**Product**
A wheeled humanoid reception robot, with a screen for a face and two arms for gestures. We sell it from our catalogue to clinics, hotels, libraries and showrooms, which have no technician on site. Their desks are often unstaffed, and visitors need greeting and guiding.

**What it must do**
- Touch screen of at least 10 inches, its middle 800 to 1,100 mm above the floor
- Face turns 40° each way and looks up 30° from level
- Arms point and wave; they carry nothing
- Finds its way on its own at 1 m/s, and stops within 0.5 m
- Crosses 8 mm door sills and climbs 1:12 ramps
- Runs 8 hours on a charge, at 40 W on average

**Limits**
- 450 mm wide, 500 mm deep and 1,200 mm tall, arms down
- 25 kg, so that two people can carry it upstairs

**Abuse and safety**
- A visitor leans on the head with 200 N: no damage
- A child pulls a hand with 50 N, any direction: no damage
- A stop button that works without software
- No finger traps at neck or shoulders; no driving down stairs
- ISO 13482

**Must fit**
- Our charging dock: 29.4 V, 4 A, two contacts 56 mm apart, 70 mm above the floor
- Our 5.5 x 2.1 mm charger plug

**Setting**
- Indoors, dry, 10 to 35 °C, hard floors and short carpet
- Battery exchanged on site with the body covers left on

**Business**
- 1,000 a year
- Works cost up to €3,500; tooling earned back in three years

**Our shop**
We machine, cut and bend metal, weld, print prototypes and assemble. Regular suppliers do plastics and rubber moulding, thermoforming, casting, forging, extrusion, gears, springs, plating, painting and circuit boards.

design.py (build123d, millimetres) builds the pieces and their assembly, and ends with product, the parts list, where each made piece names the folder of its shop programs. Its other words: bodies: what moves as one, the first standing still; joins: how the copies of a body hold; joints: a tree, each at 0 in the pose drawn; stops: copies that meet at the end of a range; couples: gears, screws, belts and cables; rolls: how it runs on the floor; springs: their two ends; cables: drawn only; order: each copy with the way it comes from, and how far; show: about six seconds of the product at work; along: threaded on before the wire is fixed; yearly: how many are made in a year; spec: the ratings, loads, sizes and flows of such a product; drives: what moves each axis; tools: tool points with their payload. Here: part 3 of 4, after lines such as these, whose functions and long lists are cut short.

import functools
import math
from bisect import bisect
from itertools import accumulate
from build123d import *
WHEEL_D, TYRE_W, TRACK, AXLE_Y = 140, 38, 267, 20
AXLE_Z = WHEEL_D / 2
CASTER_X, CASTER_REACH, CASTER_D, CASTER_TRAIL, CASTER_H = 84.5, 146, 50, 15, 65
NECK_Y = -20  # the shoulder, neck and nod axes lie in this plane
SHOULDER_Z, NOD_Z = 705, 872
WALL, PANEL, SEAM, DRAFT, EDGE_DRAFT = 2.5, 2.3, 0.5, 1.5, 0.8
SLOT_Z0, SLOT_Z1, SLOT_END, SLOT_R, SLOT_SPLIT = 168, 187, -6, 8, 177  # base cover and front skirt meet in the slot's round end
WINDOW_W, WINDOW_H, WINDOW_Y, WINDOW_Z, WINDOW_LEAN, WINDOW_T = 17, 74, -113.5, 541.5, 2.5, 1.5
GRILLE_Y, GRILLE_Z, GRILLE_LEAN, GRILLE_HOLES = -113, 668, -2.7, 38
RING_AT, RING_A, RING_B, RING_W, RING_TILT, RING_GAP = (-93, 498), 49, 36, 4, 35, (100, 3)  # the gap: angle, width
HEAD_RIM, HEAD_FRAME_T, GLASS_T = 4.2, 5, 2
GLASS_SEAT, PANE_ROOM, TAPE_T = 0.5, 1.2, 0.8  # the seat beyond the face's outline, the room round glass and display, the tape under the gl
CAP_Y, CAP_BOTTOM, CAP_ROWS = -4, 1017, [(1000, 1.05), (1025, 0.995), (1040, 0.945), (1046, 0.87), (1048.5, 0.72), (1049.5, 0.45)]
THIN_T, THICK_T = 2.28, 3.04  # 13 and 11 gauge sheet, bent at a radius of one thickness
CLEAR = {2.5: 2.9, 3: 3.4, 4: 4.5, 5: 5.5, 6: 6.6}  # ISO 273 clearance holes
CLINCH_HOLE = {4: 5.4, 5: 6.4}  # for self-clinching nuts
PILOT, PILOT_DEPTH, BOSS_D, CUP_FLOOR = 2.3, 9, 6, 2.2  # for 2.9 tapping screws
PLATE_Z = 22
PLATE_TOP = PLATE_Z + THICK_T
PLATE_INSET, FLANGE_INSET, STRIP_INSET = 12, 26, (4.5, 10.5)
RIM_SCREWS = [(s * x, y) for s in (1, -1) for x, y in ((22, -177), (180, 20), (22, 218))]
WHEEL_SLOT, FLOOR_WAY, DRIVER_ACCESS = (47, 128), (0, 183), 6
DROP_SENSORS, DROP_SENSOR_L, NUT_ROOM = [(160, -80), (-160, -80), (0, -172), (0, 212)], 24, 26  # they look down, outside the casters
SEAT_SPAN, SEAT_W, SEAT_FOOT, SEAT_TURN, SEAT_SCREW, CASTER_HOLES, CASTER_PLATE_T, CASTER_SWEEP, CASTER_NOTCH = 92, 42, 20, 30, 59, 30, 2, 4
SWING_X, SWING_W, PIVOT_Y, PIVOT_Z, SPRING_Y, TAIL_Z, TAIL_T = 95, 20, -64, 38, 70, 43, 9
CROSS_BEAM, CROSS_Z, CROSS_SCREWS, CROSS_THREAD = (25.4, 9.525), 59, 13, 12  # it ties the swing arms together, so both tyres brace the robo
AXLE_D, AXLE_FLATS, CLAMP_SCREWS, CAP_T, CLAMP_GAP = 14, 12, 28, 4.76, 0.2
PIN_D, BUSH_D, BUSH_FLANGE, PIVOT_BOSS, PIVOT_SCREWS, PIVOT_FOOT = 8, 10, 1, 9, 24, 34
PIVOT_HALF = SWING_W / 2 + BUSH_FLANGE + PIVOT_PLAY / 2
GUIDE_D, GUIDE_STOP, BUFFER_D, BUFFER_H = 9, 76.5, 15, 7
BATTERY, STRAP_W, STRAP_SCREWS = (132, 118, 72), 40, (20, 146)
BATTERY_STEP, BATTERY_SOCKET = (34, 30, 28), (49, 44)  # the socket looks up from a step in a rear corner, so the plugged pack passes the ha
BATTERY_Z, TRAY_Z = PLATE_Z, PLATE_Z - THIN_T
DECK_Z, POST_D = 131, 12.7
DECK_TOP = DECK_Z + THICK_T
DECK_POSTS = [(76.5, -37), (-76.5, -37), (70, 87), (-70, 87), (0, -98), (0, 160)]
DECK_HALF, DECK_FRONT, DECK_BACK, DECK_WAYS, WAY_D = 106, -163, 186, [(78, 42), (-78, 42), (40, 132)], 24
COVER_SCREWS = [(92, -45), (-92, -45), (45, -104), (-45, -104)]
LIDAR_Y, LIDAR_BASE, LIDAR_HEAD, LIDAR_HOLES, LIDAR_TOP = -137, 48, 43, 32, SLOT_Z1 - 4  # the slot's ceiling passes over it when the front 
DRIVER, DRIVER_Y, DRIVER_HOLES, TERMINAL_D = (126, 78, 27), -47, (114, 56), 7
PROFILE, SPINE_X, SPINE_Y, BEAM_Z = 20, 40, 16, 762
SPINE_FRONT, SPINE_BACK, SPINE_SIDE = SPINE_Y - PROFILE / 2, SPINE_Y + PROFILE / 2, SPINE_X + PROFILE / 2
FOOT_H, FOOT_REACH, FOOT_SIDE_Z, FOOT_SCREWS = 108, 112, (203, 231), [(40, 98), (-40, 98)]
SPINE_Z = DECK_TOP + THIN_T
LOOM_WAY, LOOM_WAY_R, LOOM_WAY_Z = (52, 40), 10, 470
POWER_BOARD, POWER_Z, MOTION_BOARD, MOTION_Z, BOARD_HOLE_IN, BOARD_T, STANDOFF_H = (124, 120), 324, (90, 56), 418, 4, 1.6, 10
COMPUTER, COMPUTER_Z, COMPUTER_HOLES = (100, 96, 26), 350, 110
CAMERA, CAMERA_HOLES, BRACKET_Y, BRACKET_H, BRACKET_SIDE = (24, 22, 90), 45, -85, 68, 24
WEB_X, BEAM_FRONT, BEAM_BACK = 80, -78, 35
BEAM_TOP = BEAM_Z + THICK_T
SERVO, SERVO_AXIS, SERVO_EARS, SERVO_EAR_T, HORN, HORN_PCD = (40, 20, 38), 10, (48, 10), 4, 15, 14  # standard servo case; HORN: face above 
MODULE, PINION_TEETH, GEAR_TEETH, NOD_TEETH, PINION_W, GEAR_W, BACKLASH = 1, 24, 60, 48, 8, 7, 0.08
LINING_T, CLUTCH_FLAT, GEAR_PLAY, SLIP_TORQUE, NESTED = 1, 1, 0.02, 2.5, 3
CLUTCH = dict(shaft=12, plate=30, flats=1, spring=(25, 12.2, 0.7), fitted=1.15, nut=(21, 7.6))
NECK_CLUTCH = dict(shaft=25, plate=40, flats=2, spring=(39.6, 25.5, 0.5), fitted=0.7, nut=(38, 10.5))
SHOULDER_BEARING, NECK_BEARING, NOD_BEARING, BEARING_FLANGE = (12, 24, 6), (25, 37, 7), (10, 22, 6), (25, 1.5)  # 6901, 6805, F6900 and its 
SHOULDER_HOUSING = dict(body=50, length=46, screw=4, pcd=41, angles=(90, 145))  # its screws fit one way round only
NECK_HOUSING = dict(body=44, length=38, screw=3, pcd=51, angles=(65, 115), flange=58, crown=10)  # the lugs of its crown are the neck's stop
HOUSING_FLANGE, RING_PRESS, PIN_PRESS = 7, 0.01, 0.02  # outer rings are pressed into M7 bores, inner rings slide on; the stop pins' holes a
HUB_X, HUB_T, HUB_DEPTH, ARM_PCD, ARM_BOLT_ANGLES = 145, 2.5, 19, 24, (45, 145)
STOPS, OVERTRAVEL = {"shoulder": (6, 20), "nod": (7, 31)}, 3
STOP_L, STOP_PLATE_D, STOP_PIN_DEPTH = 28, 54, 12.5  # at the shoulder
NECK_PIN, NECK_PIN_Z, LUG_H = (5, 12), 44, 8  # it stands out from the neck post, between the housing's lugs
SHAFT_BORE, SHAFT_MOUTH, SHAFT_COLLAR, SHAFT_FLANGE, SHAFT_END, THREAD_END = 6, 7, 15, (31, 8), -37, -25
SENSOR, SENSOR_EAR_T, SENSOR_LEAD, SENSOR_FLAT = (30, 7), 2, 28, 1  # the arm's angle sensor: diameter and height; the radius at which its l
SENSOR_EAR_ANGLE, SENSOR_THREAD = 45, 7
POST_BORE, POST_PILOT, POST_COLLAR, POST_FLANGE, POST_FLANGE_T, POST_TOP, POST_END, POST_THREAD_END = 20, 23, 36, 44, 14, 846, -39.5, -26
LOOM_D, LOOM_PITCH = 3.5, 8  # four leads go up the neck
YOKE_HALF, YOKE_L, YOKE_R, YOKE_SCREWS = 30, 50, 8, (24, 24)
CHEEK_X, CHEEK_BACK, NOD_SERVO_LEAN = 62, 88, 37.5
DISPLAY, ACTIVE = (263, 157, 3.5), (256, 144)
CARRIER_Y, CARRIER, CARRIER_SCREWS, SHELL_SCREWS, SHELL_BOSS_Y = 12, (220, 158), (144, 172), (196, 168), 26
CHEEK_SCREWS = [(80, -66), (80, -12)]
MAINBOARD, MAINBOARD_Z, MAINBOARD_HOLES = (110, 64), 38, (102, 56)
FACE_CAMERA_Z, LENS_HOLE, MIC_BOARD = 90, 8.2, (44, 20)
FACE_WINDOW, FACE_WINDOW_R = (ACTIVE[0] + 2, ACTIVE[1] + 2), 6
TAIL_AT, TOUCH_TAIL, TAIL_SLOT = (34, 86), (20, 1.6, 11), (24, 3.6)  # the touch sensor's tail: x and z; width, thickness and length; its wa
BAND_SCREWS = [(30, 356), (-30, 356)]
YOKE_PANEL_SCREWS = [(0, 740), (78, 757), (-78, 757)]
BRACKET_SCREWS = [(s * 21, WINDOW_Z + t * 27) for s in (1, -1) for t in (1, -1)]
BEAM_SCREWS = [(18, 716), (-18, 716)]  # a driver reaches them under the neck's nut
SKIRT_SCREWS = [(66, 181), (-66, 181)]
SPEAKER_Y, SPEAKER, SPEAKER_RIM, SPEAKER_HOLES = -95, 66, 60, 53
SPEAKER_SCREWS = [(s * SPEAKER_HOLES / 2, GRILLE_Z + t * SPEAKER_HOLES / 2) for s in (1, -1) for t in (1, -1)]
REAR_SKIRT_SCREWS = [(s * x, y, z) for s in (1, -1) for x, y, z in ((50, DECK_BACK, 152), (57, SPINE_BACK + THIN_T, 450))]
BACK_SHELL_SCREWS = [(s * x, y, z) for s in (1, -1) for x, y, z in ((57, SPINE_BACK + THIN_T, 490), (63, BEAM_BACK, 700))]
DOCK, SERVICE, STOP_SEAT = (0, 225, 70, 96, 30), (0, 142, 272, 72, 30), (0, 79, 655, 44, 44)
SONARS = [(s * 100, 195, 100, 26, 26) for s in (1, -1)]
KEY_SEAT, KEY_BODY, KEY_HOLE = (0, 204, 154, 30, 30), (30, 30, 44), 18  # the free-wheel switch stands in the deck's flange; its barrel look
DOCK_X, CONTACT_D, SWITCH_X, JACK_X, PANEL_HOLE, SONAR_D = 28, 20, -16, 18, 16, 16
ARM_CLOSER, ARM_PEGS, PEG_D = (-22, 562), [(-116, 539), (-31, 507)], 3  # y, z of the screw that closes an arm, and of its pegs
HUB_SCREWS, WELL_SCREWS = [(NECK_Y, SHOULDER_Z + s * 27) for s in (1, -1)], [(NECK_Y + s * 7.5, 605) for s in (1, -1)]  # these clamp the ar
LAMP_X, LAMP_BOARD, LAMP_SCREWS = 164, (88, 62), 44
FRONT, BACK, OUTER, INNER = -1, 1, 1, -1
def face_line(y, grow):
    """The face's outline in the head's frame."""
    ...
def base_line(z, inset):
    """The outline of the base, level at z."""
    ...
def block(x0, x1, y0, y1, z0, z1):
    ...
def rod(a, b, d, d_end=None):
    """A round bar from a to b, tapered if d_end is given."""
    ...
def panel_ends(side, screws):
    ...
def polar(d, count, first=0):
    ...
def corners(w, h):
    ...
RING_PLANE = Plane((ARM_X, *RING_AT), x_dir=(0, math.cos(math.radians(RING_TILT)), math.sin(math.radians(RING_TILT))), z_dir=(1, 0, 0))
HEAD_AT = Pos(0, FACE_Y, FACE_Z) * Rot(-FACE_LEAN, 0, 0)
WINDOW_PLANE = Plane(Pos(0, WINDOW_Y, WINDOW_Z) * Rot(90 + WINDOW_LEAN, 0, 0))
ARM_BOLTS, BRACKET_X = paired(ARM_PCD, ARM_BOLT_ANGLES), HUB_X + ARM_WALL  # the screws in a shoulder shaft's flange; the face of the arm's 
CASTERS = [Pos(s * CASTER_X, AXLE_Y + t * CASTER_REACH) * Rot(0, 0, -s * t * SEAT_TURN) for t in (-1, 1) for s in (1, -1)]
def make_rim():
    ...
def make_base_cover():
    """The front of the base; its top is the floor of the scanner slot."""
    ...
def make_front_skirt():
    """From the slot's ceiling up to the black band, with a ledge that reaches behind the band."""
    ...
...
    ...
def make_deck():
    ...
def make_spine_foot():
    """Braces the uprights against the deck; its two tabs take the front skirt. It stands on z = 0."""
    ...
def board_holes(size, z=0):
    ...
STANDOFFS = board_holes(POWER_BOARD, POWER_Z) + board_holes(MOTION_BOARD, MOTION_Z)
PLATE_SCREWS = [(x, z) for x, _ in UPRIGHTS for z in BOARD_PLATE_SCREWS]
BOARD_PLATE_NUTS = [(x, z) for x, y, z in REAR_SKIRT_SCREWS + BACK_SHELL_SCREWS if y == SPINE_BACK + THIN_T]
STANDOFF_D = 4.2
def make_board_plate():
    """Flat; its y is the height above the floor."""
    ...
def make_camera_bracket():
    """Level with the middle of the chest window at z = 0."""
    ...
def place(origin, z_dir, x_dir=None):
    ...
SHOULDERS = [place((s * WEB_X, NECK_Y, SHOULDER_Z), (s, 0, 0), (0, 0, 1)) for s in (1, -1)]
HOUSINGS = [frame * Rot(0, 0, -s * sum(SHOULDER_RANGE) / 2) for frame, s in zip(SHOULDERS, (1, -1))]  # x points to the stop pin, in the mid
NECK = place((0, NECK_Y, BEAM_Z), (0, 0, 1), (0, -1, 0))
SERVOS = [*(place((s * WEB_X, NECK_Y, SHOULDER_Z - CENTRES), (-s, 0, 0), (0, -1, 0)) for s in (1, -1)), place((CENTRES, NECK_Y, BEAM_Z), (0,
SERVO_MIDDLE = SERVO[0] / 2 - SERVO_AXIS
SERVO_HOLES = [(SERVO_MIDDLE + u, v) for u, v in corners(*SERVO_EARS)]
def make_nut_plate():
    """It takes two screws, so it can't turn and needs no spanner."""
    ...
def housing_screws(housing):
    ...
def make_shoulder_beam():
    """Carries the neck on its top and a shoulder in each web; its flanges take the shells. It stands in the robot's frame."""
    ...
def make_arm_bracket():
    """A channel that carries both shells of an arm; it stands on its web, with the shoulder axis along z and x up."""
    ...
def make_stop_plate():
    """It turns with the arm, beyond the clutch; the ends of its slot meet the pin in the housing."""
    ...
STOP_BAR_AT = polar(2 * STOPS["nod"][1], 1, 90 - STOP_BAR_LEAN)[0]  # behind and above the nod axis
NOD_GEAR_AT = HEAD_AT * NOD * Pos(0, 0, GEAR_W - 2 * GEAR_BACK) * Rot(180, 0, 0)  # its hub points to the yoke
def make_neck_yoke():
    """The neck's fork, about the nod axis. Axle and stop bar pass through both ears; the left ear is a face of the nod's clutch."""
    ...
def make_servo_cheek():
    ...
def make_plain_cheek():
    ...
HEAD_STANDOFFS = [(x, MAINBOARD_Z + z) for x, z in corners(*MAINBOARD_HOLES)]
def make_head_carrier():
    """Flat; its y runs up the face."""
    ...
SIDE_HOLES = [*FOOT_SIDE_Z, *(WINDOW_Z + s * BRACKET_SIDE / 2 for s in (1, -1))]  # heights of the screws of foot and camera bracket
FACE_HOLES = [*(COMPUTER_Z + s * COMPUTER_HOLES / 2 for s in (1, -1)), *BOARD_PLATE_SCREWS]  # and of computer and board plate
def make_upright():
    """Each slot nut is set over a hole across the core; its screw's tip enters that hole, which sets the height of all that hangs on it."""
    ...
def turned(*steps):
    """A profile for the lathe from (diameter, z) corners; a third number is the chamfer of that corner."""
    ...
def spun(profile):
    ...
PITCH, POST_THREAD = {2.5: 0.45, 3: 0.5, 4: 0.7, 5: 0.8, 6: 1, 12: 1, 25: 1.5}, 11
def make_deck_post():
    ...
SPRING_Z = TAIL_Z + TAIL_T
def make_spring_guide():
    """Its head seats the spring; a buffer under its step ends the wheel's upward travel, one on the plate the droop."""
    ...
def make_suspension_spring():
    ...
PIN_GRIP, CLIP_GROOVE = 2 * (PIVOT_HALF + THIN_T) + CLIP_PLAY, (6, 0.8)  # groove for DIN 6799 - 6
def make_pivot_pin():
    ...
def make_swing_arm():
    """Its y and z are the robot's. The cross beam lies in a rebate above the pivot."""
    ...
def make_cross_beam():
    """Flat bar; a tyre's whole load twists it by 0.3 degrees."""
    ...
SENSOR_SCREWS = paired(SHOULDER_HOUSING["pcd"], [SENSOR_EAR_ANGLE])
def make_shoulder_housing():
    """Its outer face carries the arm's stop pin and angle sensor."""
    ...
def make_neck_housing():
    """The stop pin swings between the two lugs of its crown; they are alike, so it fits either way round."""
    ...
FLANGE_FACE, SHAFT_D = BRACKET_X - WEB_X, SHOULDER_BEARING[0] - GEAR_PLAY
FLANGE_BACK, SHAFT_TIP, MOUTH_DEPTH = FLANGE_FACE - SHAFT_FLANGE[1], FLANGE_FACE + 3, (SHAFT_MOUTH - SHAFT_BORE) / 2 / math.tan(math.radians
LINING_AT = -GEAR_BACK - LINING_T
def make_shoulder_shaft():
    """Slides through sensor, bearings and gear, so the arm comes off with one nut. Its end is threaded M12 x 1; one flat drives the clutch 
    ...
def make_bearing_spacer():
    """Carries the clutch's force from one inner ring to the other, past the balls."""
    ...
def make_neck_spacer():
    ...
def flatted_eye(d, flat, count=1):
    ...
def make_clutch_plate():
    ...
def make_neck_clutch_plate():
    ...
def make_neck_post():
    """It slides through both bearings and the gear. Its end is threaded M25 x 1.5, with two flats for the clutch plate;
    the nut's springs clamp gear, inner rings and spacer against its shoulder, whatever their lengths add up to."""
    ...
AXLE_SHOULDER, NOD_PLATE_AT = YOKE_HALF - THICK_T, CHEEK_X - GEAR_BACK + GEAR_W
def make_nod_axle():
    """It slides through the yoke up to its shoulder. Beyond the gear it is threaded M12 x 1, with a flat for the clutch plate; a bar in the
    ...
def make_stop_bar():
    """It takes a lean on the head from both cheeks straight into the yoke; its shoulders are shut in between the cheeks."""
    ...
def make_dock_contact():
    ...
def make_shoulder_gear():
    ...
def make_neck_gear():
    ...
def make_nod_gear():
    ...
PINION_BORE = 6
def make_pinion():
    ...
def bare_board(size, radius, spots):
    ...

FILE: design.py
LAMP_HOLES, BOARD_R, LAMP_R = [(s * LAMP_SCREWS / 2, 0) for s in (1, -1)], 3, 30
# the middle of each plug on its board
POWER_PLUGS = {"battery": (-44, -52), "wheels": (44, -52), "windings": (51.5, -27), "socket": (-54, -33), "dock": (-54, -21), "switch": (-27, -24), "stop": (-9, -17), "computer": (-48, 55),
               "head": (-39, 55), "motion": (-23.5, 55), "left shoulder": (-5, 55), "right shoulder": (8, 55), "neck turn": (31, 55), "head nod": (44, 55)}
MOTION_PLUGS = {"power": (-23.5, -22), "wheels": (-4, -22), "left sonar": (11.5, -22), "right sonar": (25.5, -22), "floor light": (39, -10), "drop sensors": (39, 3.5),
                "left sensor": (-31, 22), "computer": (-20, 22), "left lamp": (14, 22), "right lamp": (21, 22), "right sensor": (31, 22)}
LAMP_PLUG, DRIVE_FUSE, FUSE_PEG_D = (0, 8), (-23, -52), 2.4  # the holder of the drives' fuse has a peg in the power board


def make_power_board():
    with BuildPart() as board:
        add(bare_board(POWER_BOARD, BOARD_R, board_holes(POWER_BOARD)))
        holes(Plane.XY, [DRIVE_FUSE], FUSE_PEG_D)
    return board.part


def make_motion_board():
    return bare_board(MOTION_BOARD, BOARD_R, board_holes(MOTION_BOARD))


def make_lamp_board():
    return bare_board(LAMP_BOARD, LAMP_R, LAMP_HOLES)


# ================================================================ standard parts
def hexagon(across):
    return Face(Wire.make_polygon([(x, y, 0) for x, y in polar(across / math.cos(math.pi / 6), 6)]))


def screw(d, length, head, key, socket_depth):
    """head: its profile from the bearing face up, as (diameter, z)."""
    with BuildPart() as part:
        add(spun(turned((0, -length), (d, -length, 0.12 * d), (d, 0), *head, (0, head[-1][1]))))
        extrude(Plane.XY.offset(head[-1][1]) * hexagon(key), socket_depth, dir=(0, 0, -1), mode=Mode.SUBTRACT)
    return part.part


def make_button_screw(d, length):  # ISO 7380
    across, high, key = {3: (5.7, 1.65, 2), 4: (7.6, 2.2, 2.5), 5: (9.5, 2.75, 3)}[d]
    return screw(d, length, [(across, 0), (across, 0.15 * high), (0.8 * across, 0.65 * high), (0.48 * across, high)], key, 0.6 * high)


def make_cap_screw(d, length):  # ISO 4762
    across, key = {2.5: (4.5, 2), 4: (7, 3), 6: (10, 5)}[d]
    return screw(d, length, [(across, 0), (across, 0.9 * d), (0.9 * across, d)], key, 0.55 * d)


def make_tapping_screw(length):  # 2.9, pan head
    with BuildPart() as part:
        add(spun(turned((0, -length), (0.6, -length), (2.9, 2.3 - length), (2.9, 0), (5.5, 0), (5.5, 1.4), (3.6, 2.4), (0, 2.4))))
        add([block(-a, a, -b, b, 1.2, 3) for a, b in ((1.4, 0.3), (0.3, 1.4))], mode=Mode.SUBTRACT)
    return part.part


def make_nut(d, across, high):
    with BuildPart() as part:
        extrude(hexagon(across), high, dir=(0, 0, 1))
        holes(Plane.XY, [(0, 0)], d)
    return part.part


def make_lock_nut():  # ISO 10511 M4
    d, across, body, high = 4, 7, 3.2, 5
    with BuildPart() as part:
        add([make_nut(d, across, body), spun(turned((d, body), (0.94 * across, body), (0.8 * across, high), (d, high)))])
    return part.part


def make_clutch_nut(clutch):
    bore, (across, high) = clutch["shaft"], clutch["nut"]
    with BuildPart() as nut:
        add(spun(turned((bore, 0), (across, 0, 0.8), (across, high - 2), (across - 4, high), (bore, high))))
        with PolarLocations(across / 2, 4):
            Box(3, 3, 2 * high, mode=Mode.SUBTRACT)
    return nut.part


def make_disc_spring(clutch):  # pressed to its fitted height; its inner edge stands on z = 0
    (outside, bore, t), high = clutch["spring"], clutch["fitted"]
    return spun(turned((bore, 0), (bore + 1, 0), (outside, high - t), (outside, high), (outside - 1, high), (bore, t)))


def make_clutch_lining(clutch):
    return make_sleeve(clutch["shaft"] + 0.2, clutch["plate"], 0, LINING_T)


def make_sleeve(bore, outside, z0, z1):
    return spun(turned((bore, z0), (outside, z0), (outside, z1), (bore, z1)))


def make_clinch_nut(d):
    shank, body = CLINCH_HOLE[d], {4: 7.9, 5: 8.7}[d]
    return spun(turned((d, -0.9), (shank, -0.9), (shank, 0), (body, 0), (body, 2), (d, 2)))


def make_e_clip():  # DIN 6799 - 6
    with BuildPart() as clip:
        with BuildSketch():
            Circle(6)
            Circle(CLIP_GROOVE[0] / 2, mode=Mode.SUBTRACT)
            Polygon((0, 0), (2.6, 1.5), (7, 2.6), (7, -2.6), (2.6, -1.5), align=None, mode=Mode.SUBTRACT)
            Polygon((1, 2.6), (7, 2.6), (7, -2.6), (1, -2.6), align=None, mode=Mode.SUBTRACT)
        extrude(amount=0.7)
    return clip.part


def make_stop_pin(size, length):  # ISO 8734, m6
    d = size + 0.01
    return spun(turned((0, 0), (d - 0.5, 0), (d, d / 6), (d, length - d / 6), (d - 0.5, length), (0, length)))


def make_inner_ring(bearing):
    bore, outside, width = bearing
    return make_sleeve(bore, bore + 0.32 * (outside - bore), 0, width)


def make_outer_ring(bearing, flange=None):
    bore, outside, width = bearing
    race, shield = bore + 0.32 * (outside - bore) + 0.1, outside - 0.3 * (outside - bore)
    rim = [(flange[0], 0), flange, (outside, flange[1])] if flange else [(outside, 0)]
    return spun(turned((race, 0.3), (shield, 0.3), (shield, 0), *rim, (outside, width), (shield, width), (shield, width - 0.3), (race, width - 0.3)))


def make_pivot_bush():
    return spun(turned((PIN_D + 0.02, -7), (BUSH_D, -7, 0.3), (BUSH_D, 0), (15, 0), (15, BUSH_FLANGE), (PIN_D + 0.02, BUSH_FLANGE)))


def make_slot_nut():
    """Its z = 0 is the face of the profile, and its y runs along the slot."""
    with BuildPart() as nut:
        with BuildSketch(Plane.XZ):
            Polygon(*mirrored([(2.8, -5.6), (5.2, -2.9), (5.2, -1.8), (2.95, -1.8), (2.95, -0.5)]), align=None)
        extrude(amount=5, both=True)
        holes(Plane.XY, [(0, 0)], 5)
    return nut.part

def make_grommet():
    return spun(turned((WAY_D - 4, -1.5), (WAY_D + 4, -1.5), (WAY_D + 4, 0), (WAY_D, 0), (WAY_D, THICK_T), (WAY_D + 4, THICK_T), (WAY_D + 4, THICK_T + 1.5), (WAY_D - 4, THICK_T + 1.5)))


def make_edge_trim():
    """It lines the loom's way through the board plate."""
    with BuildPart() as trim:
        for grow, z0, z1, mode in ((2, -1, 0, Mode.ADD), (0, 0, THIN_T, Mode.ADD), (2, THIN_T, THIN_T + 1, Mode.ADD), (-1.5, -1, THIN_T + 1, Mode.SUBTRACT)):
            with BuildSketch(Plane.XY.offset(z0)):
                RectangleRounded(LOOM_WAY[0] + 2 * grow, LOOM_WAY[1] + 2 * grow, LOOM_WAY_R + grow)
            extrude(amount=z1 - z0, mode=mode)
    return trim.part


def make_loom_grip():
    """Plugs the neck post, and takes the weight and twist of the four leads off the sockets in the head."""
    with BuildPart() as grip:
        add(spun(turned((0, 0), (POST_BORE + 0.6, 0), (POST_BORE + 0.6, 10, 1), (0, 10))))
        holes(Plane.XY, corners(LOOM_PITCH, LOOM_PITCH), LOOM_D, 12)
    return grip.part


HUB_MOTOR_D, AXLE_END = 112, SWING_X - SWING_W / 2 - 1 - TRACK / 2  # a 5.5 inch hub motor; its z points outward from the middle of the tyre


def make_hub_stator():
    collar = SWING_X + SWING_W / 2 - TRACK / 2
    with BuildPart() as stator:
        add(spun(turned((7, AXLE_END), (AXLE_D, AXLE_END, 0.5), (AXLE_D, collar), (20, collar), (20, -18.5), (15, -18.5), (15, -3), (60, -3), (60, -11), (94, -11),
                        (94, 11), (60, 11), (60, 3), (15, 3), (15, 15), (0, 15), (0, -3), (7, -3))))
        add([block(*sorted((s * AXLE_FLATS / 2, s * 20)), -20, 20, AXLE_END, collar) for s in (1, -1)], mode=Mode.SUBTRACT)
    return stator.part


def make_hub_rotor():
    return spun(turned((15.1, -18), (44, -18), (52, -16), (HUB_MOTOR_D - 10, -16), (HUB_MOTOR_D - 8, -18), (HUB_MOTOR_D, -18), (HUB_MOTOR_D, 18), (HUB_MOTOR_D - 8, 18), (HUB_MOTOR_D - 10, 16),
                       (52, 16), (44, 18), (0, 18), (0, 15.5), (15.1, 15.5), (15.1, 10), (36, 10), (40, 13), (95, 13), (95, -13), (40, -13), (36, -10), (15.1, -10)))


def make_tyre():
    half = TYRE_W / 2
    with BuildPart() as tyre:
        with BuildSketch(Plane.XZ) as section:
            Polygon((HUB_MOTOR_D / 2, -half), (WHEEL_D / 2, -half), (WHEEL_D / 2, half), (HUB_MOTOR_D / 2, half), align=None)
            fillet(section.vertices().group_by(Axis.X)[-1], 5)
            with Locations(*((WHEEL_D / 2, z) for z in (-10, -3.5, 3.5, 10))):
                Rectangle(3, 1.4, mode=Mode.SUBTRACT)
        revolve(axis=Axis.Z)
        for z0, z1, first in ((-half, -10, 5), (-3.5, 3.5, 5), (10, half, 5), (-10, -3.5, 0), (3.5, 10, 0)):  # staggered tread blocks
            add([Rot(0, 0, first + 10 * k) * block(WHEEL_D / 2 - 1.3, WHEEL_D, -1, 1, z0, z1) for k in range(36)], mode=Mode.SUBTRACT)
    return tyre.part


def make_caster_plate():
    with BuildPart() as plate:
        with BuildSketch(Plane.XY.offset(CASTER_H)):
            RectangleRounded(40, 40, 4)
        extrude(amount=-CASTER_PLATE_T)
        add(spun(turned((0, 53.5), (10, 53.5), (10, 55), (8, 55), (8, 58), (30, 58), (30, CASTER_H - 1), (0, CASTER_H - 1))))
        holes(Plane.XY.offset(CASTER_H), corners(CASTER_HOLES, CASTER_HOLES), CLEAR[4], 5)
    return plate.part


def make_caster_fork():
    """Its blade runs between the twin wheels, under a hood."""
    axle = (CASTER_TRAIL, CASTER_D / 2)
    with BuildPart() as fork:
        add(spun(turned((0, 51), (30, 51), (30, 57.95), (8.1, 57.95), (8.1, 55.05), (10.1, 55.05), (10.1, 53.4), (0, 53.4))))
        with BuildSketch(Plane.YZ):
            Polygon((-12, 52), (14, 52), (CASTER_TRAIL + 9, CASTER_D / 2), (CASTER_TRAIL - 9, CASTER_D / 2), align=None)
            with Locations(axle):
                Circle(9)
                Circle(3.05, mode=Mode.SUBTRACT)
        extrude(amount=1.6, both=True)
    return fork.part


def make_caster_wheels():
    half = [(6, 1.8), (CASTER_D, 1.8, 0.8), (CASTER_D, 17, 1.2), (CASTER_D - 12, 17), (CASTER_D - 14, 15), (0, 15)]
    return spun(turned(*half, *((d, -z, *rest) for d, z, *rest in half[::-1])))


def boxed(size, radius, z=0):
    with BuildPart() as box:
        with BuildSketch(Plane.XY.offset(z)):
            RectangleRounded(size[0], size[1], radius)
        extrude(amount=size[2])
    return box.part


def make_battery():
    with BuildPart() as pack:
        Box(*BATTERY, align=(Align.CENTER, Align.CENTER, Align.MIN))
        fillet(pack.edges(), 3)
        with Locations((BATTERY[0] / 2, BATTERY[1] / 2, BATTERY[2])):
            Box(*(2 * size for size in BATTERY_STEP), mode=Mode.SUBTRACT)
        with Locations((*BATTERY_SOCKET, BATTERY[2] - BATTERY_STEP[2])):
            Box(16, 8.5, 4, mode=Mode.SUBTRACT)  # sunk XT60 socket
    return pack.part


def make_lidar():
    base, top = SLOT_Z0 + 1 - DECK_TOP, LIDAR_TOP - DECK_TOP
    with BuildPart() as lidar:
        add(boxed((LIDAR_BASE, LIDAR_BASE, base), 11))
        add(spun(turned((0, base), (LIDAR_HEAD - 3, base), (LIDAR_HEAD - 3, base + 1), (LIDAR_HEAD, base + 1), (LIDAR_HEAD, top, 1), (0, top))))
        add(block(-14, 14, -LIDAR_HEAD, 2 - LIDAR_HEAD / 2, base + 3, top - 2), mode=Mode.SUBTRACT)  # the flat window of its optics
        holes(Plane.XY, corners(LIDAR_HOLES, LIDAR_HOLES), 3, 7)
        add(block(10, 20, LIDAR_BASE / 2 - 3, LIDAR_BASE / 2 + 2, 14, 20))
    return lidar.part


def make_wheel_driver():
    w, d, h = DRIVER
    with BuildPart() as driver:
        add(boxed((w, d, 3), 3))
        add(boxed((w - 24, d, h - 4), 2))
        with Locations((0, 0, h - 2)):
            with GridLocations(8, 0, 12, 1):
                Box(2, d - 8, 4)
        add(block(-26, 26, d / 2 - 1, d / 2 + TERMINAL_D, 6, 18))  # terminals
        holes(Plane.XY, corners(*DRIVER_HOLES), CLEAR[4])
    return driver.part


def make_navigation_computer():
    w, h, t = COMPUTER
    with BuildPart() as computer:
        add(boxed((w, COMPUTER_HOLES + 14, THIN_T), 4))
        add(boxed((w, h, t - 5), 4))
        with Locations((0, 0, t - 2.5)):
            with GridLocations(8, 0, 11, 1):
                Box(2, h - 10, 5)
        add([block(-26, 26, *sorted((s * (h / 2 - 1), s * (h / 2 + 3))), 6, 16) for s in (1, -1)])  # sockets
        holes(Plane.XY, corners(2 * SPINE_X, COMPUTER_HOLES), CLEAR[5])
    return computer.part


def make_depth_camera():
    w, depth, h = CAMERA
    with BuildPart() as camera:
        add(boxed((w, h, depth), 8))
        holes(Plane.XY, [(0, s * CAMERA_HOLES / 2) for s in (1, -1)], 3, 7)
        holes(Plane.XY.offset(depth), [(0, v) for v in (-27, -9, 9, 27)], 9, 1)
    return camera.part


def make_speaker():
    """Its z points to the grille."""
    with BuildPart() as speaker:
        add(boxed((SPEAKER, SPEAKER, 2), 6, -2))
        add(spun(turned((0, -17), (40, -17, 1), (40, -8), (56, -2), (SPEAKER_RIM, -2), (SPEAKER_RIM, 10), (55, 10), (20, 2), (12, 4), (0, 4.5))))
        holes(Plane.XY, corners(SPEAKER_HOLES, SPEAKER_HOLES), CLEAR[3], 3)
    return speaker.part


def make_servo_case():
    w, d, h = SERVO
    with BuildPart() as case:
        add(Pos(SERVO_MIDDLE, 0) * boxed(SERVO, 1.5, 10 - h))
        add(Pos(SERVO_MIDDLE, 0) * boxed((w + 14, d - 2, SERVO_EAR_T), 2))
        holes(Plane.XY, SERVO_HOLES, 4.2, 5)
        holes(Plane.XY.offset(10), [(0, 0)], 6.05, 5)
    return case.part


def make_servo_output():
    """The splined shaft with its metal horn, whose boss pilots the pinion."""
    with BuildPart() as output:
        add(spun(turned((0, 5), (6, 5), (6, 11), (20, 11), (20, HORN), (PINION_BORE - 0.05, HORN), (PINION_BORE - 0.05, HORN + 2), (0, HORN + 2))))
        holes(Plane.XY.offset(HORN), polar(HORN_PCD, 4), 2.5, 5)
    return output.part


def make_sensor_case():
    """Its two bushed ears have screws of their own; the lead leaves the tab toward the torso."""
    across, high = SENSOR
    with BuildPart() as case:
        with BuildSketch():
            for s in (1, -1):
                SlotCenterPoint((0, 0), polar(SHOULDER_HOUSING["pcd"], 1, s * SENSOR_EAR_ANGLE)[0], 8)
            with Locations((-across / 2, 0)):
                Rectangle(across, 2 * across, mode=Mode.SUBTRACT)
        extrude(amount=SENSOR_EAR_T)
        add([rod((0, 0, 0), (0, 0, high), across), block(-SENSOR_LEAD - 2.5, 0, -4, 4, 0, high)])
        add(spun(turned((0, 0), (21.2, 0), (21.2, 2), (24.2, 2), (24.2, high - 2), (21.2, high - 2), (21.2, high), (0, high))), mode=Mode.SUBTRACT)
        holes(Plane.XY, SENSOR_SCREWS, CLEAR[3])
    return case.part


def make_sensor_rotor():
    high = SENSOR[1]
    with BuildPart() as rotor:
        add(spun(turned((0, 0.5), (21.1, 0.5), (21.1, 2.05), (24.1, 2.05), (24.1, high - 2.05), (21.1, high - 2.05), (21.1, high), (0, high))))
        extrude(flatted_eye(SHAFT_COLLAR + 0.08, SENSOR_FLAT), high, mode=Mode.SUBTRACT)
    return rotor.part


def make_face_glass():
    """The touch sensor's tail carries its controller and ends in a socket."""
    with BuildPart() as glass:
        extrude(Face(face_line(0, GLASS_SEAT - PANE_ROOM)), GLASS_T, dir=(0, 1, 0))
        with BuildSketch(Plane.XZ.offset(-GLASS_T)):
            with Locations(TAIL_AT):
                Rectangle(*TOUCH_TAIL[:2])
        extrude(amount=-TOUCH_TAIL[2])
    return glass.part


def make_display():
    with BuildPart() as display:
        add(boxed(DISPLAY, 1))
        add(block(-14, 14, 34, 42, DISPLAY[2], DISPLAY[2] + 2))  # eDP socket
    return display.part


def make_head_computer():
    with BuildPart() as computer:
        add(boxed((*MAINBOARD, BOARD_T), 3))
        add([block(-18, 18, -18, 18, 1, 10), block(26, 44, -20, 4, 1, 6), block(-44, -26, -20, 20, 1, 4), block(-20, 20, 24, 31, 1, 7), block(-20, 40, -31, -24, 1, 7)])
        holes(Plane.XY, corners(*MAINBOARD_HOLES), 3.2)
    return computer.part


def make_face_camera():
    with BuildPart() as camera:
        add(boxed((30, 10, 4), 1))
        add(rod((0, 0, 0), (0, 0, -2.5), 8))
    return camera.part


def make_microphone_board():
    return boxed((*MIC_BOARD, BOARD_T), MIC_BOARD[1] / 2 - 0.5)


def make_antenna():
    return boxed((10, 44, 0.4), 1)


def make_floor_light():
    with BuildPart() as strip:
        extrude(Face(base_line(0, STRIP_INSET[0]), [base_line(0, STRIP_INSET[1])]), 4, dir=(0, 0, -1))
    return strip.part


def panel_unit(head, length):
    """A unit for a 16 mm panel hole; its z = 0 is the panel's face, and head is the profile above it."""
    return spun(turned((0, -length), (13, -length), (13, -12), (PANEL_HOLE, -12, 0.6), (PANEL_HOLE, 0), *head, (0, head[-1][1])))


def make_stop_button():
    return panel_unit([(24, 0), (24, 6), (16, 6), (16, 11), (32, 11), (32, 17), (26, 20), (14, 21)], 32)


def make_power_switch():
    return panel_unit([(19, 0), (19, 1), (16, 2), (13, 2), (13, 1.5)], 26)


def make_sonar():
    return panel_unit([(22, 0), (22, 2, 0.8), (15, 2), (15, 1.5)], 20)


def make_drop_sensor():
    return panel_unit([(22, 0), (22, 2, 0.8), (12, 2), (12, 1)], DROP_SENSOR_L)


def make_free_wheel_switch():
    """It goes through its panel from behind, and its nut from the front; its z = 0 is the back of that panel."""
    barrel = KEY_SEAT[1] + 2 - DECK_BACK + THICK_T
    with BuildPart() as switch:
        add([boxed(KEY_BODY, 4, -KEY_BODY[2]), spun(turned((0, 0), (PANEL_HOLE, 0), (PANEL_HOLE, 12, 0.6), (14, 12), (14, barrel, 1), (0, barrel)))])
        add(block(-1, 1, -4, 4, barrel - 8, barrel), mode=Mode.SUBTRACT)  # keyway
    return switch.part


def make_charging_socket():
    return spun(turned((0, -13), (6.5, -13), (6.5, -8), (8, -8), (8, 0), (10, 0), (10, 2), (5.7, 2), (5.7, -7), (2, -7), (2, 0), (0, 0)))


# ================================================================ where things go; of each pair the first is the robot's left, at +x
UP, DOWN, FORE, AFT, LEFT, RIGHT, ACROSS = (0, 0, 1), (0, 0, -1), (0, -1, 0), (0, 1, 0), (1, 0, 0), (-1, 0, 0), (1, 0, 0)
SIDES = (1, -1)
FACE_OUT, FACE_IN = (tuple(Plane(HEAD_AT).y_dir * s) for s in (-1, 1))


def level(spots, z, way=UP):
    return [place((x, y, z), way) for x, y in spots]


def upright_at(spots, y, way):
    return [place((x, y, z), way, ACROSS) for x, z in spots]


def behind(ends, gap, way):
    return [place((x, y + way[1] * gap, z), way, ACROSS) for x, y, z in ends]


def within(frames, places):
    return [frame * at for frame in frames for at in places]


CASTER_SPOTS = [tuple(at.position)[:2] for at in CASTERS]
WHEELS = [place((s * TRACK / 2, AXLE_Y, AXLE_Z), (s, 0, 0), UP) for s in SIDES]
PIVOTS = [place((s * (SWING_X + PIVOT_HALF + THIN_T), PIVOT_Y, PIVOT_Z), (-s, 0, 0), DOWN) for s in SIDES]
SPINE_HOLES = [*(place((s * SPINE_SIDE, SPINE_Y, z), (s, 0, 0), AFT) for heights in (SIDE_HOLES[:2], SIDE_HOLES[2:]) for s in SIDES for z in heights),
               *upright_at([(x, z) for x, _ in UPRIGHTS for z in FACE_HOLES[:2]], SPINE_FRONT, FORE), *upright_at(PLATE_SCREWS, SPINE_BACK, AFT)]
BOARDS_Y, MAINBOARD_Y = SPINE_BACK + STANDOFF_H, CARRIER_Y + 8
SHOULDER_SEATS = within(SHOULDERS, [Pos(), Pos(0, 0, SHOULDER_HOUSING["length"] - SHOULDER_BEARING[2])])
NECK_SEATS = within([NECK], [Pos(), Pos(0, 0, NECK_HOUSING["length"] - NECK_BEARING[2])])
NECK_HALVES = [Pos(0, NECK_Y, NOD_Z) * Rot(0, 0, turn) for turn in (0, 180)]
NOD_MIDDLE = place((0, NECK_Y, NOD_Z), LEFT, AFT)
NOD_SEATS = [place((s * (CHEEK_X - BEARING_FLANGE[1]), NECK_Y, NOD_Z), (s, 0, 0)) for s in SIDES]
HOUSING_FACE = Pos(0, 0, SHOULDER_HOUSING["length"])
HORNS = within(SERVOS[:3], [Rot(0, 0, 180 / PINION_TEETH)]) + SERVOS[3:]  # each with a tooth gap toward its gear
LAMPS = [place((s * LAMP_X, *RING_AT), (s, 0, 0), RING_PLANE.x_dir) for s in SIDES]
PANEL_UNITS = [STOP_SEAT[:3], (SWITCH_X, *SERVICE[1:3]), *(seat[:3] for seat in SONARS)]
SOCKET, CONTACTS = (JACK_X, *SERVICE[1:3]), [(s * DOCK_X, *DOCK[1:3]) for s in SIDES]
CLINCH_SEATS = {"Chassis plate-1": level(TRAY_HOLES, PLATE_TOP), "Pivot bracket-1": level(PIVOT_HOLES[:2], PLATE_TOP + THIN_T), "Pivot bracket-2": level(PIVOT_HOLES[2:], PLATE_TOP + THIN_T),
                "Battery strap-1": level(STRAP_HOLES, BATTERY_Z + THIN_T), "Deck-1": level(DECK_NUTS, DECK_Z, DOWN) + upright_at(FLANGE_NUTS, DECK_BACK - THICK_T, FORE),
                "Board plate-1": upright_at(BOARD_PLATE_NUTS, SPINE_BACK, FORE),
                "Shoulder beam-1": upright_at(BEAM_NUTS, BEAM_BACK - THICK_T, FORE) + within(HOUSINGS, level(housing_screws(SHOULDER_HOUSING), 0, DOWN))}
# A clutch's frame lies on the back of its plate, and its z points to the nut.
SPRING_SEAT = place((0, 0, LINING_AT - THIN_T), DOWN, ACROSS)
CLUTCHES, NECK_CLUTCH_AT = [*within(SHOULDERS, [SPRING_SEAT]), NOD_MIDDLE * Pos(0, 0, NOD_PLATE_AT + THIN_T)], NECK * SPRING_SEAT
SPRING_PAIR, NEST = 2 * CLUTCH["fitted"], [NECK_CLUTCH["fitted"] + k * NECK_CLUTCH["spring"][2] for k in range(NESTED)]
KEY_SWITCH = (KEY_SEAT[0], DECK_BACK - THICK_T, KEY_SEAT[2])
MIC_Z = CAP_ROWS[-1][0] - PANEL - BOARD_T - 0.1

if __name__ == "__main__":
    m3x6, m3x8, m3x10, m3x16 = (make_button_screw(3, length) for length in (6, 8, 10, 16))
    m4x8, m4x10, m4x12 = (make_button_screw(4, length) for length in (8, 10, 12))
    m5x8, m5x12, m5x16, m5x20 = (make_button_screw(5, length) for length in (8, 12, 16, 20))
    tapping, long_tapping = make_tapping_screw(9.5), make_tapping_screw(19)

    def copies(piece, places):
        return [at * piece for at in places]

    assembly = Compound(children=[
        Pos(0, 0, PLATE_Z) * make_chassis_plate(),  # Chassis plate
        *copies(make_clinch_nut(4), [at for seats in CLINCH_SEATS.values() for at in seats]),  # Clinch nut
        *copies(make_clinch_nut(5), level(SEAT_SCREWS, PLATE_Z, DOWN)),  # Seat nut
        *copies(make_drop_sensor(), level(DROP_SENSORS, PLATE_Z, DOWN)),  # Drop sensor
        make_rim(),  # Rim
        Pos(0, 0, PLATE_TOP) * make_floor_light(),  # Floor light
        *copies(tapping, level(RIM_SCREWS, PLATE_Z, DOWN)),  # Rim screw
        *copies(make_caster_seat(), within(CASTERS, [Pos(0, 0, PLATE_TOP)])),  # Caster seat
        *copies(make_caster_plate(), CASTERS),  # Caster plate
        *copies(make_caster_fork(), [Pos(x, y) for x, y in CASTER_SPOTS]),  # Caster fork
        *copies(make_caster_wheels(), [place((x, y + CASTER_TRAIL, CASTER_D / 2), ACROSS) for x, y in CASTER_SPOTS]),  # Caster wheels
        *copies(m4x10, within(CASTERS, level(corners(CASTER_HOLES, CASTER_HOLES), CASTER_H + THIN_T))),  # Caster screw
        *copies(make_lock_nut(), within(CASTERS, level(corners(CASTER_HOLES, CASTER_HOLES), CASTER_H - CASTER_PLATE_T, DOWN))),  # Caster nut
        *copies(m5x8, level(SEAT_SCREWS, PLATE_TOP + THIN_T)),  # Seat screw
        *copies(make_pivot_bracket(), [Pos(s * SWING_X, PIVOT_Y, PLATE_TOP) for s in SIDES]),  # Pivot bracket
        *copies(m4x8, level(PIVOT_HOLES, PLATE_Z, DOWN)),  # Pivot screw
        *copies(make_swing_arm(), [Pos(s * SWING_X, 0) for s in SIDES]),  # Swing arm
        Pos(0, PIVOT_Y, CROSS_Z) * make_cross_beam(),  # Cross beam
        *copies(m5x20, level(CROSS_HOLES, CROSS_Z + CROSS_BEAM[1])),  # Cross beam screw
        *copies(make_pivot_bush(), [place((s * SWING_X + t * SWING_W / 2, PIVOT_Y, PIVOT_Z), (t, 0, 0)) for s in SIDES for t in SIDES]),  # Pivot bush
        *copies(make_pivot_pin(), PIVOTS),  # Pivot pin
        *copies(make_e_clip(), within(PIVOTS, [Pos(0, 0, PIN_GRIP + 0.05)])),  # Pivot clip
        *copies(make_hub_stator(), WHEELS),  # Hub stator
        *copies(make_hub_rotor(), WHEELS),  # Hub rotor
        *copies(make_tyre(), WHEELS),  # Tyre
        *copies(make_axle_cap(), [Pos(s * SWING_X, AXLE_Y, AXLE_Z + AXLE_FLATS / 2) for s in SIDES]),  # Axle cap
        *copies(make_cap_screw(6, 16), level(CLAMP_HOLES, AXLE_Z + AXLE_FLATS / 2 + CAP_T)),  # Clamp screw
        *copies(make_spring_guide(), level(GUIDES, PLATE_TOP)),  # Spring guide
        *copies(make_sleeve(GUIDE_D - 0.3, BUFFER_D, 0, BUFFER_H), level(GUIDES, PLATE_TOP) + level(GUIDES, GUIDE_STOP - BUFFER_H)),  # Rubber buffer
        *copies(make_suspension_spring(), level(GUIDES, SPRING_Z)),  # Suspension spring
        *copies(m5x12, level(GUIDES, PLATE_Z, DOWN)),  # Guide screw
        Pos(0, AXLE_Y, TRAY_Z) * make_battery_tray(),  # Battery tray
        Pos(0, AXLE_Y, BATTERY_Z) * make_battery(),  # Battery
        Pos(0, AXLE_Y, BATTERY_Z) * make_battery_strap(),  # Battery strap
        Pos(0, AXLE_Y, BATTERY_Z + BATTERY[2]) * Rot(0, 0, 90) * make_foam_pad(),  # Foam pad
        *copies(m4x8, level(STRAP_HOLES, TRAY_Z, DOWN)),  # Strap screw
        *copies(m4x8, level(TRAY_HOLES, TRAY_Z, DOWN)),  # Tray screw
        *copies(make_deck_post(), level(DECK_POSTS, PLATE_TOP)),  # Deck post
        *copies(m5x12, level(DECK_POSTS, PLATE_Z, DOWN) + level(DECK_POSTS, DECK_TOP)),  # Post screw
        Pos(0, 0, DECK_Z) * make_deck(),  # Deck
        *copies(make_grommet(), level(DECK_WAYS, DECK_Z) + level([FLOOR_WAY], PLATE_Z)),  # Grommet
        place(KEY_SWITCH, AFT, ACROSS) * make_free_wheel_switch(),  # Free-wheel switch
        Pos(0, LIDAR_Y, DECK_TOP) * make_lidar(),  # Lidar
        *copies(m3x8, level(LIDAR_SCREWS, DECK_Z, DOWN)),  # Lidar screw
        Pos(0, DRIVER_Y, DECK_TOP) * make_wheel_driver(),  # Wheel driver
        *copies(m4x8, level(DRIVER_SCREWS, DECK_TOP + 3)),  # Driver screw
        Pos(0, 0, DECK_TOP) * make_spine_foot(),  # Spine foot
        *copies(m4x8, level(FOOT_SCREWS, SPINE_Z)),  # Foot screw
        *copies(make_upright(), [Pos(x, y, SPINE_Z) for x, y in UPRIGHTS]),  # Upright
        *copies(m5x16, level(UPRIGHTS, DECK_Z, DOWN) + level(UPRIGHTS, BEAM_TOP)),  # Upright screw
        *copies(make_slot_nut(), SPINE_HOLES),  # Slot nut
        *copies(m5x12, within(SPINE_HOLES, [Pos(0, 0, THIN_T)])),  # Slot screw
        place((0, SPINE_FRONT, COMPUTER_Z), FORE, ACROSS) * make_navigation_computer(),  # Navigation computer
        place((0, SPINE_BACK + THIN_T, 0), FORE, ACROSS) * make_board_plate(),  # Board plate
        *copies(make_sleeve(3, STANDOFF_D, 0, STANDOFF_H), upright_at(STANDOFFS, SPINE_BACK, AFT)),  # Standoff
        place((0, SPINE_BACK, LOOM_WAY_Z), AFT, ACROSS) * make_edge_trim(),  # Edge trim
        place((0, BOARDS_Y, POWER_Z), AFT, RIGHT) * make_power_board(),  # Power board
        place((0, BOARDS_Y, MOTION_Z), AFT, RIGHT) * make_motion_board(),  # Motion board
        *copies(m3x6, upright_at(STANDOFFS, BOARDS_Y + BOARD_T, AFT)),  # Board screw
        Pos(0, 0, WINDOW_Z) * make_camera_bracket(),  # Camera bracket
        place((0, BRACKET_Y, WINDOW_Z), FORE, ACROSS) * make_depth_camera(),  # Depth camera
        *copies(m3x8, upright_at([(0, WINDOW_Z + s * CAMERA_HOLES / 2) for s in SIDES], BRACKET_Y + THIN_T, AFT)),  # Camera screw
        # shoulders and neck
        make_shoulder_beam(),  # Shoulder beam
        *copies(make_shoulder_housing(), HOUSINGS),  # Shoulder housing
        *copies(make_sensor_case(), within(HOUSINGS, [HOUSING_FACE])),  # Sensor case
        *copies(make_sensor_rotor(), within(SHOULDERS, [HOUSING_FACE])),  # Sensor rotor
        *copies(m3x8, within(HOUSINGS, within([HOUSING_FACE], level(SENSOR_SCREWS, SENSOR_EAR_T)))),  # Sensor screw
        *copies(make_cap_screw(4, 50), within(HOUSINGS, level(housing_screws(SHOULDER_HOUSING), SHOULDER_HOUSING["length"]))),  # Shoulder screw
        NECK * make_neck_housing(),  # Neck housing
        *copies(m3x10, within([NECK], level(housing_screws(NECK_HOUSING), THICK_T + HOUSING_FLANGE))),  # Housing screw
        *copies(make_outer_ring(SHOULDER_BEARING), SHOULDER_SEATS),  # Shoulder bearing outer
        *copies(make_inner_ring(SHOULDER_BEARING), SHOULDER_SEATS),  # Shoulder bearing inner
        *copies(make_outer_ring(NECK_BEARING), NECK_SEATS),  # Neck bearing outer
        *copies(make_inner_ring(NECK_BEARING), NECK_SEATS),  # Neck bearing inner
        NECK * Pos(0, 0, NECK_BEARING[2]) * make_neck_spacer(),  # Neck spacer
        *copies(make_servo_case(), SERVOS),  # Servo case
        *copies(make_servo_output(), HORNS),  # Servo output
        *copies(m3x10, within(SERVOS, level(SERVO_HOLES, -THICK_T, DOWN))),  # Servo screw
        *copies(make_nut_plate(), within(SERVOS, [Pos(SERVO_MIDDLE + s * SERVO_EARS[0] / 2, 0, SERVO_EAR_T) for s in SIDES])),  # Nut plate
        *copies(make_pinion(), within(HORNS, [Pos(0, 0, HORN)])),  # Pinion
        *copies(make_cap_screw(2.5, 12), within(HORNS, level(polar(HORN_PCD, 4), HORN + PINION_W))),  # Pinion screw
        *copies(make_shoulder_shaft(), SHOULDERS),  # Shoulder shaft
        *copies(make_shoulder_gear(), SHOULDERS),  # Shoulder gear
        *copies(make_stop_pin(STOPS["shoulder"][0], STOP_L), within(HOUSINGS, [HOUSING_FACE * Pos(STOPS["shoulder"][1], 0, -STOP_PIN_DEPTH)])),  # Shoulder stop pin
        *copies(make_stop_plate(), within(SHOULDERS, [Pos(0, 0, FLANGE_BACK - THICK_T)])),  # Stop plate
        *copies(make_bearing_spacer(), within(SHOULDERS, [Pos(0, 0, SHOULDER_BEARING[2])])),  # Bearing spacer
        *copies(make_clutch_lining(CLUTCH), [*within(SHOULDERS, [Pos(0, 0, LINING_AT)]), NOD_MIDDLE * Pos(0, 0, YOKE_HALF)]),  # Clutch lining
        *copies(make_clutch_plate(), within(CLUTCHES, [Pos(0, 0, -THIN_T)])),  # Clutch plate
        *copies(make_disc_spring(CLUTCH), within(CLUTCHES, [Pos(), place((0, 0, SPRING_PAIR), DOWN)])),  # Disc spring
        *copies(make_clutch_nut(CLUTCH), within(CLUTCHES, [Pos(0, 0, SPRING_PAIR)])),  # Clutch nut
        NECK * make_neck_post(),  # Neck post

        NECK * place((-POST_BORE / 2 - 0.5, 0, NECK_PIN_Z), RIGHT) * make_stop_pin(*NECK_PIN),  # Neck stop pin
        NECK * make_neck_gear(),  # Neck gear
        NECK * Pos(0, 0, LINING_AT) * make_clutch_lining(NECK_CLUTCH),  # Neck clutch lining
        NECK_CLUTCH_AT * Pos(0, 0, -THIN_T) * make_neck_clutch_plate(),  # Neck clutch plate
        *copies(make_disc_spring(NECK_CLUTCH), [NECK_CLUTCH_AT * place((0, 0, z), DOWN) for z in NEST]),  # Neck disc spring
        NECK_CLUTCH_AT * Pos(0, 0, NEST[-1]) * make_clutch_nut(NECK_CLUTCH),  # Neck nut
        NECK * Pos(0, 0, POST_END) * make_loom_grip(),  # Loom grip
        Pos(0, NECK_Y, NOD_Z) * make_neck_yoke(),  # Neck yoke
        *copies(m4x12, level([(x, NECK_Y + y) for x, y in corners(*YOKE_SCREWS)], POST_TOP + THICK_T)),  # Yoke screw
        NOD_MIDDLE * make_nod_axle(),  # Nod axle
        NOD_GEAR_AT * make_nod_gear(),  # Nod gear
        NOD_MIDDLE * Pos(STOP_BAR_AT) * make_stop_bar(),  # Stop bar
        *copies(make_neck_cover(), NECK_HALVES),  # Neck cover
        *copies(m3x8, within(NECK_HALVES, behind(NECK_WELLS[:1], 0, FORE))),  # Neck screw
        *copies(tapping, within(NECK_HALVES, behind(NECK_WELLS[1:], 0, FORE))),  # Neck cover screw
        # arms
        *copies(make_shoulder_hub(), [Pos(s * HUB_X, NECK_Y, SHOULDER_Z) * Rot(0, -s * 90, 0) for s in SIDES]),  # Shoulder hub
        make_left_inner_arm(),  # Left inner arm
        make_left_outer_arm(),  # Left outer arm
        make_left_light_ring(),  # Left light ring
        make_right_inner_arm(),  # Right inner arm
        make_right_outer_arm(),  # Right outer arm
        make_right_light_ring(),  # Right light ring
        *copies(make_arm_bracket(), within(SHOULDERS, [Pos(0, 0, FLANGE_FACE)])),  # Arm bracket
        *copies(m3x16, within(SHOULDERS, level(ARM_BOLTS, FLANGE_BACK - THICK_T, DOWN))),  # Arm screw
        *copies(make_tapping_screw(25), [place((s * (HUB_X - HUB_T), y, z), (-s, 0, 0)) for s in SIDES for y, z in HUB_SCREWS]),  # Bracket screw
        *copies(make_tapping_screw(32), [place((s * (BRACKET_X - CUP_FLOOR), y, z), (-s, 0, 0)) for s in SIDES for y, z in WELL_SCREWS]),  # Long bracket screw
        *copies(long_tapping, [place((s * (ARM_WELLS[0][0] - CUP_FLOOR), *ARM_CLOSER), (-s, 0, 0)) for s in SIDES]),  # Arm shell screw
        *copies(make_lamp_board(), LAMPS),  # Lamp board
        *copies(long_tapping, within(LAMPS, level(LAMP_HOLES, 0, DOWN))),  # Lamp screw
        # head
        *copies(make_outer_ring(NOD_BEARING, BEARING_FLANGE), NOD_SEATS),  # Nod bearing outer
        *copies(make_inner_ring(NOD_BEARING), NOD_SEATS),  # Nod bearing inner
        HEAD_AT * make_servo_cheek(),  # Servo cheek
        HEAD_AT * make_plain_cheek(),  # Plain cheek
        HEAD_AT * place((0, CARRIER_Y + THIN_T, 0), FORE, ACROSS) * make_head_carrier(),  # Head carrier
        *copies(m3x6, within([HEAD_AT], upright_at([(s * x, z) for s in SIDES for x, z in CHEEK_SCREWS], CARRIER_Y, FORE))),  # Cheek screw
        *copies(make_sleeve(3, STANDOFF_D, 0, MAINBOARD_Y - CARRIER_Y), within([HEAD_AT], upright_at(HEAD_STANDOFFS, CARRIER_Y, AFT))),  # Head standoff
        HEAD_AT * place((0, MAINBOARD_Y, MAINBOARD_Z), AFT, ACROSS) * make_head_computer(),  # Head computer
        *copies(m3x6, within([HEAD_AT], upright_at(HEAD_STANDOFFS, MAINBOARD_Y + BOARD_T, AFT))),  # Computer screw
        HEAD_AT * make_head_frame(),  # Head frame
        HEAD_AT * place((0, GLASS_T + TAPE_T, 0), FORE, ACROSS) * make_glass_tape(),  # Glass tape
        HEAD_AT * make_face_glass(),  # Face glass
        HEAD_AT * place((0, HEAD_FRAME_T, 0), AFT, ACROSS) * make_display(),  # Display
        *copies(make_display_pad(), within([HEAD_AT], upright_at([(0, s * (DISPLAY[1] + FACE_WINDOW[1]) / 4) for s in SIDES], HEAD_FRAME_T + DISPLAY[2], AFT))),  # Display pad
        HEAD_AT * place((0, HEAD_FRAME_T, FACE_CAMERA_Z), AFT, ACROSS) * make_face_camera(),  # Face camera
        *copies(make_antenna(), within([HEAD_AT], upright_at([(s * 143, 0) for s in SIDES], HEAD_FRAME_T, AFT))),  # Antenna
        *copies(tapping, within([HEAD_AT], upright_at(corners(*CARRIER_SCREWS), CARRIER_Y + THIN_T, AFT))),  # Carrier screw
        HEAD_AT * make_head_shell(),  # Head shell
        *copies(tapping, within([HEAD_AT], upright_at(corners(*SHELL_SCREWS), SHELL_BOSS_Y + CUP_FLOOR, AFT))),  # Head screw
        make_microphone_cap(),  # Microphone cap
        Pos(0, CAP_Y, MIC_Z) * make_microphone_board(),  # Microphone board
        # shells of the body
        make_base_cover(),  # Base cover
        *copies(m4x8, level(COVER_SCREWS, DECK_TOP + WALL)),  # Cover screw
        make_front_skirt(),  # Front skirt
        make_chest_shell(),  # Chest shell
        make_chest_panel(),  # Chest panel
        WINDOW_PLANE.offset(-WINDOW_T).location * make_camera_window(),  # Camera window
        make_bib_panel(),  # Bib panel
        make_collar(),  # Collar
        *copies(tapping, behind(panel_ends(FRONT, FRONT_PANEL_SCREWS + BAND_SCREWS), CUP_FLOOR, AFT) + behind(panel_ends(BACK, YOKE_PANEL_SCREWS), CUP_FLOOR, FORE)),  # Panel screw
        place((0, SPEAKER_Y, GRILLE_Z), FORE, ACROSS) * make_speaker(),  # Speaker
        place((0, SPEAKER_Y, GRILLE_Z), FORE, ACROSS) * make_speaker_gasket(),  # Speaker gasket
        *copies(tapping, upright_at(SPEAKER_SCREWS, SPEAKER_Y + 2, AFT)),  # Speaker screw
        *copies(tapping, upright_at(SKIRT_SCREWS, SPINE_FRONT + THIN_T, AFT) + upright_at(BRACKET_SCREWS, BRACKET_Y + THIN_T, AFT)
                + upright_at(BEAM_SCREWS, BEAM_FRONT + THICK_T, AFT)),  # Front screw
        make_rear_skirt(),  # Rear skirt
        make_back_shell(),  # Back shell
        make_back_yoke(),  # Back yoke
        *copies(m4x8, behind(REAR_SKIRT_SCREWS + BACK_SHELL_SCREWS, WALL, AFT)),  # Back screw
        place(PANEL_UNITS[0], AFT) * make_stop_button(),  # Stop button
        place(PANEL_UNITS[1], AFT) * make_power_switch(),  # Power switch
        *copies(make_sonar(), behind(PANEL_UNITS[2:], 0, AFT)),  # Sonar
        *copies(make_nut(PANEL_HOLE, 19, 3), behind(PANEL_UNITS, WALL, FORE) + level(DROP_SENSORS, PLATE_TOP) + behind([KEY_SWITCH], THICK_T, AFT)),  # Panel nut
        place(SOCKET, AFT) * make_charging_socket(),  # Charging socket
        *copies(make_nut(8, 13, 4), behind([SOCKET], WALL, FORE)),  # Socket nut
        *copies(make_dock_contact(), behind(CONTACTS, 0, AFT)),  # Dock contact
        *copies(make_nut(4, 7, 3.2), behind(CONTACTS, WALL, FORE) + behind(CONTACTS, WALL + 3.2, FORE)),  # Contact nut
    ])


# ================================================================ the product
def run(name, first, last=None):
    return [f"{name}-{k}" for k in range(first, (last or first) + 1)]


def lot(name, k, size):
    """The k-th set of so many copies."""
    return run(name, (k - 1) * size + 1, k * size)


def each(k, *names):
    return [f"{name}-{k}" for name in names]


def made(material, finish, *names, **more):
    return {name: {"folder": name.lower().replace(" ", "_"), "material": material, "finish": finish, **more} for name in names}


def standard(size, *names):
    return {name: {"bought": size} for name in names}


def unit(what, finish, material, grams, threads=()):
    return {"bought": what, "finish": finish, "material": material, "grams": grams, **({"threads": threads} if threads else {})}


def nuts_in(spots, d, z0, z1, pitch=None):
    return [{"male": False, "d": d, "pitch": pitch or PITCH[d], "from": [x, y, z0], "to": [x, y, z1]} for x, y in spots]


def clinched(sheet):
    """The clinch nuts that are pressed into a copy."""
    hosts = [host for host, seats in CLINCH_SEATS.items() for _ in seats]
    return [f"Clinch nut-{k}" for k, host in enumerate(hosts, 1) if host == sheet]


def put(what, way=None, travel=20):
    return {"put": [what] if isinstance(what, str) else what, **({"from": way, "travel": travel} if way else {})}


def aside(name, way, travel, *steps):
    """A group that is built on the bench, and then goes in."""
    return [{"group": name, "steps": list(steps)}, {"put": ["@" + name], "path": travel} if way is None else put("@" + name, way, travel)]


HUB_MOTOR = "5.5 inch hub servo motor 24 V 100 W with tyre, Hall sensors and 4096-count encoder"
CASTER = "twin-wheel swivel castor 50 mm, 40 kg, plate 40 x 40 with four holes on 30 x 30"
BUS_SERVO = "serial-bus servo 12 V 2.5 A, steel gears 345:1, 1 N m rated, 3 N m stall, 12-bit output encoder, metal horn"
FLANGED_BEARING = "flanged ball bearing F6900ZZ 10 x 22 x 6"
ANGLE_SENSOR = "hollow-shaft magnetic angle sensor, bore 15 with flat, ears with brass bushes, absolute over 360 degrees, 3.3 V 10 mA"
PANEL_THREAD = [{"male": True, "d": PANEL_HOLE, "pitch": 1, "from": [0, 0, 0], "to": [0, 0, -12]}]
STEEL, SHEET_ALUMINIUM, BAR_ALUMINIUM = "mild steel S235", "aluminium 5052-H32", "aluminium 6061-T6"
# Machine screws without a lock nut have a locking patch on their thread, which their names don't say
PIECES = {
    **made("ABS", "white plastic", "Base cover", "Front skirt", "Rear skirt", "Back shell", "Chest panel", "Collar", "Neck cover", "Head frame", "Head shell", "Microphone cap",
           "Left inner arm", "Left outer arm", "Right inner arm", "Right outer arm"),
    **made("ABS", "black plastic", "Rim", "Chest shell", "Bib panel", "Back yoke", "Shoulder hub"),
    **made("PC", "#30e6e6 plastic", "Left light ring", "Right light ring"),
    **made("acrylic", "black plastic", "Camera window"),
    **made("foam", "black rubber", "Foam pad", "Display pad", "Glass tape", "Speaker gasket"),
    **made(STEEL, "zinc steel", "Chassis plate", "Caster seat", "Pivot bracket", "Axle cap", "Spine foot", "Neck yoke", "Clutch plate", "Neck clutch plate", "Stop plate", "Nut plate"),
    **made(SHEET_ALUMINIUM, "aluminium", "Battery tray", "Battery strap", "Deck", "Board plate", "Camera bracket", "Shoulder beam", "Arm bracket", "Servo cheek", "Plain cheek", "Head carrier"),
    **made("aluminium 6063-T6", "aluminium", "Upright"),
